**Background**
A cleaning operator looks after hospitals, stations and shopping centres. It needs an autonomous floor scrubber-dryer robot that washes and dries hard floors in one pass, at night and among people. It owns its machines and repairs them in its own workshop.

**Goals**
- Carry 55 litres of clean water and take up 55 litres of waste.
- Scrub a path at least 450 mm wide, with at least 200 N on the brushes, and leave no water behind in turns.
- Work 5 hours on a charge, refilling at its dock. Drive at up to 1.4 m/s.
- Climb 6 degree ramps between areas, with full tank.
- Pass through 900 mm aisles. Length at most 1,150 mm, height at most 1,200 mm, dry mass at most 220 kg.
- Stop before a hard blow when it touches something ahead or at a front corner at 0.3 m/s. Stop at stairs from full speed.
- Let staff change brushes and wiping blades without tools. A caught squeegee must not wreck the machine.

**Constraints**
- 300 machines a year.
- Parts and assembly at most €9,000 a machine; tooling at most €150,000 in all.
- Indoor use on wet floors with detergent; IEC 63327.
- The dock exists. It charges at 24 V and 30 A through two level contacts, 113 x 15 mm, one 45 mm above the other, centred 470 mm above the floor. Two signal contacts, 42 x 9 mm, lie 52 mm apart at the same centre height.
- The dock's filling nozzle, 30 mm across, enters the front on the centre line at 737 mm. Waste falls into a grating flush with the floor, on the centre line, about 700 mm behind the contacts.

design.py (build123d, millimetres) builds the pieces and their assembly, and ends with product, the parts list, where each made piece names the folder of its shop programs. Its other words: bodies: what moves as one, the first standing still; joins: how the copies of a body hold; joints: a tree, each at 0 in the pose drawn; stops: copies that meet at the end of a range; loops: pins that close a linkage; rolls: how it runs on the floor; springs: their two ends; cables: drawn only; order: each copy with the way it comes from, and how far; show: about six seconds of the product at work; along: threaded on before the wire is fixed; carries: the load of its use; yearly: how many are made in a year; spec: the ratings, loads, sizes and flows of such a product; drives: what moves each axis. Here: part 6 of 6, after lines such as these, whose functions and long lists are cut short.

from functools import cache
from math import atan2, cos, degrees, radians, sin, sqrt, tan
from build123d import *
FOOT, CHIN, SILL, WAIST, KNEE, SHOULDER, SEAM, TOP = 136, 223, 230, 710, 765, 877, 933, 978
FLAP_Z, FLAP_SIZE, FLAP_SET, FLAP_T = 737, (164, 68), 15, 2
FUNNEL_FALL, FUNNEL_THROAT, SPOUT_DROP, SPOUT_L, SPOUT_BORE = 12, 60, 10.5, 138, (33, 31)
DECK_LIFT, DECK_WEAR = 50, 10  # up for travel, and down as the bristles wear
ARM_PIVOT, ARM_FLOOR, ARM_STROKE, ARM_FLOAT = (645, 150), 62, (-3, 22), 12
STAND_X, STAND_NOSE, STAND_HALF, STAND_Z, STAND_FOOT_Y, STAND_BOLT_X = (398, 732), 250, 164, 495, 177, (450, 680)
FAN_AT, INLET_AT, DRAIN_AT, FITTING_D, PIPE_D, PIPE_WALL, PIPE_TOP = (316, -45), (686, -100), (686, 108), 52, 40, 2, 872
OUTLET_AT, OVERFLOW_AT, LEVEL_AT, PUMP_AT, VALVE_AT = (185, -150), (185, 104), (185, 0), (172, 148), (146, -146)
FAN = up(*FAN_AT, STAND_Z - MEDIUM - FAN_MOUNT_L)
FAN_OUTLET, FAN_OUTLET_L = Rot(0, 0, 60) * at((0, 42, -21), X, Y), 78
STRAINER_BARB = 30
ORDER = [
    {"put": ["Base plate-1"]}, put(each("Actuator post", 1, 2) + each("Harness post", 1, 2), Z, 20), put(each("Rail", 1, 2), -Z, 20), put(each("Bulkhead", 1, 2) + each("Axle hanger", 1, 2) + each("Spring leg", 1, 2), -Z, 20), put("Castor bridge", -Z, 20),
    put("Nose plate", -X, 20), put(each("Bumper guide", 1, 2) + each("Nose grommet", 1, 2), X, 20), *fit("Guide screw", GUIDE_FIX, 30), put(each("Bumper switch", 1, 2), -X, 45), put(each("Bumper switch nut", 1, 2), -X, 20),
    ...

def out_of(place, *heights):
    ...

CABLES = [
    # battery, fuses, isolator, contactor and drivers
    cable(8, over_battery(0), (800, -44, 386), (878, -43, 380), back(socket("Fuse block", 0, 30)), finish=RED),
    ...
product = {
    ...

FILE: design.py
    # Battery 24 V 120 Ah: main fuse 100 A, isolator, then two rails; it reports over CAN. Dock contacts and charging socket reach its charge port, which is dead off the charger.
    # Traction rail, 24 V 80 A, through the contactor, whose coil the key switch, the emergency stop's first contact and the bumper relay feed in series:
    #   wheel driver (2 x 30 A peak): hub motors, their encoders and spring brakes, in one lead each; brush driver (2 x 30 A peak): brush motors and Hall sensors; fan (17 A peak, own driver, fused 25 A).
    # Run rail, 24 V, through the board's relay, which the emergency stop's second contact holds, as it does the drivers' safe torque off:
    #   two bridges (limited to 2.9 A) for the lift actuators; fused low-side outputs for pump, water valve, dosing pump and the drain valve's two ways.
    # Control rail, 24 V, fused 15 A, on the control board: outputs for contactor coil, tail lamps and the fan's speed; inputs for start and grip buttons, bumper switches,
    #   the contactor's mirror contact, level sensor, float switch and rear sonar; CAN to drivers and computer.
    # 12 V 10 A from the converter: computer, and through it touchscreen, router, both lidars, floor sensor, sonars and light bars; its USB 5 V: cameras and inertial sensor.
    # 5 V 0.5 A and 3.3 V on the control board: controller, CAN, the actuators' potentiometers, level sensor and rear sonar.
    # At work: fan 150 W (18 l/s at 3 kPa), brushes 230, wheels and brakes 80, computer, screen and sensors 85, pumps, coils and board 25: 570 W, which 2880 Wh keep up for 5 hours.
    # A lead to a motor, sensor or switch holds all its cores, and is drawn as one cable; hoses are among the cables, without their clips; ties and plugs are not drawn
    "cables": CABLES,
    "order": ORDER,
    "show": [{"move": {"deck lift": DECK_LIFT, "squeegee lift": ARM_STROKE[1]}, "seconds": 0.8}, {"move": {"roll": 250}, "seconds": 0.8},
             {"move": {"deck lift": 0, "squeegee lift": 0}, "seconds": 0.8},
             {"move": {"roll": 800, "left brush": 1440, "right brush": -1440, "squeegee swing": 18}, "seconds": 1.3, "steady": True},
             {"move": {"roll": 1350, "left brush": 2880, "right brush": -2880, "squeegee swing": -18}, "seconds": 1.3, "steady": True},
             {"move": {"squeegee swing": 0, "lid": 75}, "seconds": 1}, {"move": {"lid": 0}, "seconds": 0.6}],
    "spec": {"size": [1030, 800, 1045], "grams": 190000, "volts": 24, "watts": 570, "run_hours": 5,
             "flows": [{"of": "water", "bar": 0.05, "in": [40, 0, FLAP_Z - SPOUT_DROP], "out": [OUTLET_AT[0] - 12, OUTLET_AT[1], SILL - STRAINER_BARB], "bore": 7},
                       {"of": "air", "bar": 0.11, "in": [*INLET_AT, STAND_Z - 40], "out": list(out_of(FAN * FAN_OUTLET, FAN_OUTLET_L - 4)[0]), "bore": 16}]},
}
